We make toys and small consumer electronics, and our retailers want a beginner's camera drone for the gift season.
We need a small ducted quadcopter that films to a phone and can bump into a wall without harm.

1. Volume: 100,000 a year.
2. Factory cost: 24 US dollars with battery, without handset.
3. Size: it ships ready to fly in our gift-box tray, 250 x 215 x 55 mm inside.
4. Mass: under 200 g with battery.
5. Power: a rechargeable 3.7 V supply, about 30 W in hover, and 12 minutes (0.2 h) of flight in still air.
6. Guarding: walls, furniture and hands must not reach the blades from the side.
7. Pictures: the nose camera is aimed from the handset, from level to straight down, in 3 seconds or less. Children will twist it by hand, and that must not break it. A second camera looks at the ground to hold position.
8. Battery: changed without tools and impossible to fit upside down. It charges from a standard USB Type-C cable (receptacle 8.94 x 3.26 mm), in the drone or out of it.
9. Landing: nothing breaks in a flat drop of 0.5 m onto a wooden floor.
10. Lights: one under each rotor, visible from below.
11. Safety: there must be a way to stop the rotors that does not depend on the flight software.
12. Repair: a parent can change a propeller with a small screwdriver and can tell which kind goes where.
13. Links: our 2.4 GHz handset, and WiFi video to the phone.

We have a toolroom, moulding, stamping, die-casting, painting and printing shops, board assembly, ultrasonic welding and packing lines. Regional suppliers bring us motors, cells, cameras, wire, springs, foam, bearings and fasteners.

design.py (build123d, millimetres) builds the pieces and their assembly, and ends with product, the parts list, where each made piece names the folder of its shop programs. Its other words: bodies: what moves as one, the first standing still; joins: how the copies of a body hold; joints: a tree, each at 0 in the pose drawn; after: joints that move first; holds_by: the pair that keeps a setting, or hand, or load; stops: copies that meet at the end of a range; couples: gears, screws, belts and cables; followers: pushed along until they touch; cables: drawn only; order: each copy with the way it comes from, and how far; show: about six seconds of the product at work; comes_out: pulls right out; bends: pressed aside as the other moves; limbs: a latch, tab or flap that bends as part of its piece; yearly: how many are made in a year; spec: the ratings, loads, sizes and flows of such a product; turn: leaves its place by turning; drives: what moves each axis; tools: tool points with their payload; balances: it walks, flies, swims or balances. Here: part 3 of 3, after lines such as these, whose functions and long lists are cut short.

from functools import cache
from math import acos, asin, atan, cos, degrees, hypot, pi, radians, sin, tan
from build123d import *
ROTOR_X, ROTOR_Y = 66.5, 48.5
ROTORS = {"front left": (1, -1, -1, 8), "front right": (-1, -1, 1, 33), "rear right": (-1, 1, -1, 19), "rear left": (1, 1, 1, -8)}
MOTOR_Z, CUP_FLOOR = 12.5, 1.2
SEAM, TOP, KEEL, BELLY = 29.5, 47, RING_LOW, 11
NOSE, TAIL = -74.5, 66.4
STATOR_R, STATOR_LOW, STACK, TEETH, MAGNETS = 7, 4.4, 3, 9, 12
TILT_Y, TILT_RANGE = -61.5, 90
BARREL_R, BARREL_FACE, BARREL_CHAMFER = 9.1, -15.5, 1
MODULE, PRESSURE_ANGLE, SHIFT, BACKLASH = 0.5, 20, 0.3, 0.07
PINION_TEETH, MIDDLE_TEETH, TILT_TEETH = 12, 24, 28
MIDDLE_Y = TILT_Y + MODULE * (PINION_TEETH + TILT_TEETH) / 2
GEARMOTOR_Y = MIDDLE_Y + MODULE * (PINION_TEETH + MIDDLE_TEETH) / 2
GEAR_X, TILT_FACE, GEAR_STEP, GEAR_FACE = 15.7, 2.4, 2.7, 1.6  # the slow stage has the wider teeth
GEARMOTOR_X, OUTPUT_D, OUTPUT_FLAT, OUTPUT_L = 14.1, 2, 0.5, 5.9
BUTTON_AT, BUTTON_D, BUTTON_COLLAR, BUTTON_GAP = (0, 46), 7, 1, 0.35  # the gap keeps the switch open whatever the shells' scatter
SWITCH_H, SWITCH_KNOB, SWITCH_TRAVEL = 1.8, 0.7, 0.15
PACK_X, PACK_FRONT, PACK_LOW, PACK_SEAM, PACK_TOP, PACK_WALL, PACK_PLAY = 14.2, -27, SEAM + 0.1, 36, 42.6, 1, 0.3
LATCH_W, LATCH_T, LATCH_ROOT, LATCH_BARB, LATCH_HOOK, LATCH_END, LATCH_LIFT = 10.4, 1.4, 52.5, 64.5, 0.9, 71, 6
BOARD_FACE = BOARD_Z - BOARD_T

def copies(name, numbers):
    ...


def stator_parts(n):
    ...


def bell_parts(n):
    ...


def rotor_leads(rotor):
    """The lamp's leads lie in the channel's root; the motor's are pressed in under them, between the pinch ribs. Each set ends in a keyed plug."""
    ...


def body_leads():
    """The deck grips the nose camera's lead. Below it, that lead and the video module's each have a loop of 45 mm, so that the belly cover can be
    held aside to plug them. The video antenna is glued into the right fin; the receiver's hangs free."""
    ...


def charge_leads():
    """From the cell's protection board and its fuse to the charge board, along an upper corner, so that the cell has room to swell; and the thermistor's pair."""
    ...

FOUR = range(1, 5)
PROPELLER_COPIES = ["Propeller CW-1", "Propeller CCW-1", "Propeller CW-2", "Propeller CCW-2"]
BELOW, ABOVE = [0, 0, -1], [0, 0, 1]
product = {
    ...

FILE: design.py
    "joins": [
        ["Top panel-1", "Canopy-1", "glue"],  # at its two front pegs
        *[[copy, "Camera front-1", "glue"] for copy in ("Lens ring-1", "Lens window-1", "Camera module-1")],
        ["Camera module-2", "Belly cover-1", "glue"],
        ["Tilt gear-1", "Camera front-1", "press"],  # its two leaves are sprung onto the hexagon; a head that is forced clicks round, at under half of what the teeth bear
        ["Gear axle-1", "Middle gear-1", "press"],  # it carries no torque
        ["Pinion-1", "Tilt gearmotor output-1", "press"],  # the press only takes up play: a flat carries the torque, and the cheek keeps the pinion on
        ["Drag pad-1", "Canopy-1", "glue"],  # self-adhesive
        ["Battery plug-1", "Flight board-1", "solder"],  # by two pins in plated holes, which are not drawn
        ["Power switch-1", "Flight board-1", "solder"],
        ["Barometer foam-1", "Belly cover-1", "glue"],  # self-adhesive on its underside only: air reaches the sensor's port through the open cells
        ["Charge fuse-1", "Cell protection-1", "solder"],
        ["Battery socket-1", "Cell protection-1", "solder"],  # by two tabs, which are not drawn
        ["Cell thermistor-1", "Cell-1", "glue"],  # under polyimide tape
        ["Cell-1", "Battery tray-1", "glue"],  # by double-sided tape
        *[[*pair, "weld"] for pair in (("Battery lid-1", "Battery tray-1"), ("Battery cap-1", "Battery tray-1"), ("Battery cap-1", "Battery lid-1"))],  # ultrasonic; the ridges that melt are not drawn
    ],
    "joints": [
        *[{"name": f"{name} rotor", "type": "hinge", "on": "frame", "moves": f"{name} rotor", "at": [side * ROTOR_X, end * ROTOR_Y, MOTOR_Z + STATOR_LOW], "axis": ABOVE}
          for name, (side, end, _, _) in ROTORS.items()],
        {"name": "camera tilt", "type": "hinge", "on": "frame", "moves": "camera", "at": [0, TILT_Y, SEAM], "axis": [1, 0, 0], "range": [0, TILT_RANGE],
         "holds_by": ["Drag pad-1", "Camera back-1"]},
        {"name": "middle gear", "type": "hinge", "on": "frame", "moves": "middle gear", "at": [GEAR_X, MIDDLE_Y, SEAM], "axis": [1, 0, 0]},
        {"name": "pinion", "type": "hinge", "on": "frame", "moves": "pinion", "at": [GEARMOTOR_X, GEARMOTOR_Y, SEAM], "axis": [1, 0, 0]},
        {"name": "button", "type": "slide", "on": "frame", "moves": "button", "at": [*BUTTON_AT, BELLY], "axis": ABOVE, "range": [0, BUTTON_GAP + SWITCH_TRAVEL], "holds_by": "hand"},
        {"name": "switch knob", "type": "slide", "on": "frame", "moves": "switch knob", "at": [*BUTTON_AT, BOARD_FACE - SWITCH_H], "axis": ABOVE, "range": [0, SWITCH_TRAVEL]},
        {"name": "battery", "type": "slide", "on": "frame", "moves": "battery", "at": [0, 0, PACK_SEAM], "axis": [0, 1, 0], "range": [0, TAIL - PACK_FRONT + 2], "comes_out": True,
         "after": {"latch": LATCH_LIFT}, "holds_by": ["Battery tray-1", "Frame-1"]},
    ],
    "limbs": [{"name": "latch", "of": "Battery tray-1", "box": [[-LATCH_W / 2 - 0.4, LATCH_ROOT, PACK_LOW - 1], [LATCH_W / 2 + 0.4, LATCH_END + 1, PACK_LOW + LATCH_T + 0.3]],
               "at": [0, LATCH_ROOT, PACK_LOW + LATCH_T / 2], "axis": [1, 0, 0], "range": [0, LATCH_LIFT]}],
    "stops": [
        {"joint": "camera tilt", "at": 0, "between": ["Camera back-1", "Frame-1"]},
        {"joint": "camera tilt", "at": TILT_RANGE, "between": ["Camera back-1", "Canopy-1"]},
        {"joint": "button", "at": 0, "between": ["Power button-1", "Belly cover-1"]},
        {"joint": "button", "at": BUTTON_GAP + SWITCH_TRAVEL, "between": ["Power button-1", "Power switch knob-1"]},
        {"joint": "switch knob", "at": SWITCH_TRAVEL, "between": ["Power switch knob-1", "Power switch-1"]},
        {"joint": "battery", "at": 0, "between": ["Battery cap-1", "Canopy-1"]},
    ],
    "bends": [["Drag pad-1", half] for half in ("Camera front-1", "Camera back-1")],
    "followers": [{"joint": "switch knob", "between": ["Power switch knob-1", "Power button-1"], "toward": -1}],  # by the dome inside the switch
    "couples": [
        {"follows": "middle gear", "drive": "camera tilt", "ratio": -TILT_TEETH / PINION_TEETH, "between": ["Middle gear-1", "Tilt gear-1"]},
        {"follows": "pinion", "drive": "middle gear", "ratio": -MIDDLE_TEETH / PINION_TEETH, "between": ["Pinion-1", "Middle gear-1"]},
    ],
    "drives": [  # a rotor hovers at about 11,400 rpm and 3.8 mN m; at full throttle the four lift about 1.8 times the weight
        *[{"joint": f"{name} rotor", "by": [f"Motor stator-{n}", f"Motor magnets-{n}"], "rated": 0.004, "peak": 0.007, "speed": 96000} for n, name in enumerate(ROTORS, 1)],
        {"joint": "camera tilt", "by": ["Tilt gearmotor-1", "Tilt gearmotor output-1"], "rated": 0.015, "peak": 0.04, "speed": 45},
    ],
    "tools": [{"on": "Camera front-1", "at": [0, TILT_Y + BARREL_FACE, SEAM], "payload_kg": 0}],
    # Rails: VBAT, 3.7 V from the cell (27 A) through its protection board and the 30 A plug, 8 A in a hover and 21 A at most; VSW, the same behind the power button's
    # transistor, 0.7 A; 3.0 V from a regulator on VSW, 40 mA, for controller, gyro, barometer and receiver; 3.0 V from a regulator on VBAT, 30 mA, for the four
    # commutation chips, which sleep while the drone is off; 5 V from USB in the pack, 0.5 A, through a 0.75 A fuse at the cell, between 8 and 44 C, with a red
    # lamp while it charges and a second one when it is full.
    # Each rotor: a bridge on VBAT of six transistors of 12 A or more, each on for a third of the time, and three AWG 24 leads under a spoke to a keyed 4 A plug;
    # the motor takes 2.9 A in a hover and 5 A at full throttle, which is 2.4 and 4 A rms in a lead. Its position is read from the back voltage, halved by
    # dividers, so it has no encoder; the chip opens the bridge when a blocked rotor gives none.
    # Lamps: VSW, a high-side transistor and a 0.2 A resettable fuse; 18 mA each, by two leads beside the motor's to a keyed plug, red on pin 1. Tilt motor: a DRV8837 on VSW and
    # 22 ohm, 30 mA running and 0.11 A stalled, two leads to a keyed plug; the pilot sees its angle in the video. Video module: VSW and a serial line, four leads
    # to a keyed plug; both cameras plug into it, the nose's through the right trunnion. Two wire antennas. The plugs' housings are not drawn
    # Stop: the power button holds the four commutation chips in reset through a diode, which opens all bridges whatever the controller does; they arm again only
    # at zero throttle. The handset's stop key and a lost signal act through the controller; pulling the pack cuts everything. The handset and the chips'
    # firmware are left out
    "cables": [*[lead for rotor in ROTORS.values() for lead in rotor_leads(rotor)], *body_leads(), *charge_leads()],
    "order": [  # motors and lamp boards come with their leads and plugs
        {"put": ["Frame-1"]},
        *[step for n in FOUR for step in (
            {"put": stator_parts(n) + bell_parts(n), "from": ABOVE, "travel": 30},
            {"put": copies("Motor screw", range(3 * n - 2, 3 * n + 1)), "from": BELOW, "travel": 12})],
        {"put": copies("Lamp board", FOUR), "from": BELOW, "travel": 12},  # its leads go into the spoke's channel, and the motor's over them
        *[{"put": put, "from": BELOW, "travel": 12} for put in (copies("Foot", FOUR), copies("Shell screw", range(13, 17)))],
        {"put": copies("Rim screw", range(1, 9)), "from": ABOVE, "travel": 15},
        {"group": "camera head", "steps": [
            {"put": ["Camera front-1"]},
            {"put": ["Camera module-1"], "from": [0, 1, 0], "travel": 20},
            {"put": ["Lens window-1", "Lens ring-1"], "from": [0, -1, 0], "travel": 6},
            {"put": ["Camera back-1"], "from": [0, 1, 0], "travel": 10},
            {"put": copies("Shell screw", (17, 18)), "from": [0, 1, 0], "travel": 16},
            {"put": ["Tilt gear-1"], "from": [1, 0, 0], "travel": 8}]},
        {"group": "middle stage", "steps": [{"put": ["Middle gear-1"]}, {"put": ["Gear axle-1"], "from": [-1, 0, 0], "travel": 10}]},
        {"group": "tilt motor", "steps": [{"put": ["Tilt gearmotor-1", "Tilt gearmotor output-1"]}, {"put": ["Pinion-1"], "from": [1, 0, 0], "travel": 8}]},
        {"put": ["@camera head"], "from": ABOVE, "travel": 25},
        {"put": ["@middle stage"], "turn": {"at": [GEAR_X, MIDDLE_Y - MODULE * PINION_TEETH / 2, SEAM], "axis": [1, 0, 0], "angle": 16}, "path": [[0, 1.3, 0.3], [0, 0, 25]]},  # rolled into mesh
        {"put": ["@tilt motor"], "from": ABOVE, "travel": 25},  # its pinion turns the free gears a little as it meshes
        {"group": "upper shell", "steps": [{"put": ["Canopy-1"]}, {"put": ["Drag pad-1"], "from": BELOW, "travel": 12}]},
        {"put": ["@upper shell"], "from": ABOVE, "travel": 25},
        {"put": copies("Shell screw", (1, 2, 3, 4, 19, 20)), "from": BELOW, "travel": 20},
        {"put": ["Top panel-1"], "from": ABOVE, "travel": 8},
        {"put": copies("Short screw", (1, 2)), "from": ABOVE, "travel": 10},
        {"group": "controller", "steps": [
            {"put": ["Flight board-1"]},
            {"put": ["Battery plug-1"], "from": ABOVE, "travel": 6},
            {"put": ["Power switch-1", "Power switch knob-1"], "from": BELOW, "travel": 6}]},
        {"put": ["@controller"], "from": BELOW, "travel": 35},
        {"put": copies("Shell screw", range(5, 9)), "from": BELOW, "travel": 15},  # then the plugs of motors, lamps and tilt motor are pressed in from below
        {"group": "belly", "steps": [
            {"put": ["Belly cover-1"]},
            {"put": ["Camera module-2", "Power button-1", "Video module-1", "Barometer foam-1"], "from": ABOVE, "travel": 14},
            {"put": copies("Short screw", (3, 4)), "from": ABOVE, "travel": 12}]},
        {"put": ["@belly"], "from": BELOW, "travel": 16},
        {"put": copies("Shell screw", (9, 10, 11, 12, 21, 22)), "from": BELOW, "travel": 25},
        {"put": PROPELLER_COPIES, "from": ABOVE, "travel": 15},
        {"put": copies("Hub cap", FOUR), "from": ABOVE, "travel": 10},
        {"put": copies("Propeller screw", range(1, 9)), "from": ABOVE, "travel": 12},
        {"group": "pack", "steps": [
            {"put": ["Battery tray-1"]},
            {"group": "cell", "steps": [{"put": ["Cell-1", "Cell protection-1", "Cell thermistor-1"]}, {"put": ["Battery socket-1", "Charge fuse-1"], "from": [0, -1, 0], "travel": 6}]},
            {"put": ["@cell"], "from": ABOVE, "travel": 14},
            {"put": ["Charge board-1"], "from": ABOVE, "travel": 10},
            {"put": ["Battery lid-1"], "from": ABOVE, "travel": 12},
            {"put": ["Battery cap-1"], "from": [0, 1, 0], "travel": 10}]},
        {"put": ["@pack"], "from": [0, 1, 0], "travel": 100},
    ],
    "show": [
        {"light": True, "move": {f"{name} rotor": 720 * spin for name, (_, _, spin, _) in ROTORS.items()}, "seconds": 1.5},
        {"move": {"camera tilt": TILT_RANGE, **{f"{name} rotor": 2520 * spin for name, (_, _, spin, _) in ROTORS.items()}}, "seconds": 2.2, "steady": True},
        {"move": {"camera tilt": 0, **{f"{name} rotor": 4320 * spin for name, (_, _, spin, _) in ROTORS.items()}}, "seconds": 2.2, "steady": True},
    ],
    "spec": {"size": [225, 190, 50], "grams": 177, "volts": 3.7, "watts": 30, "run_hours": 0.2},
}
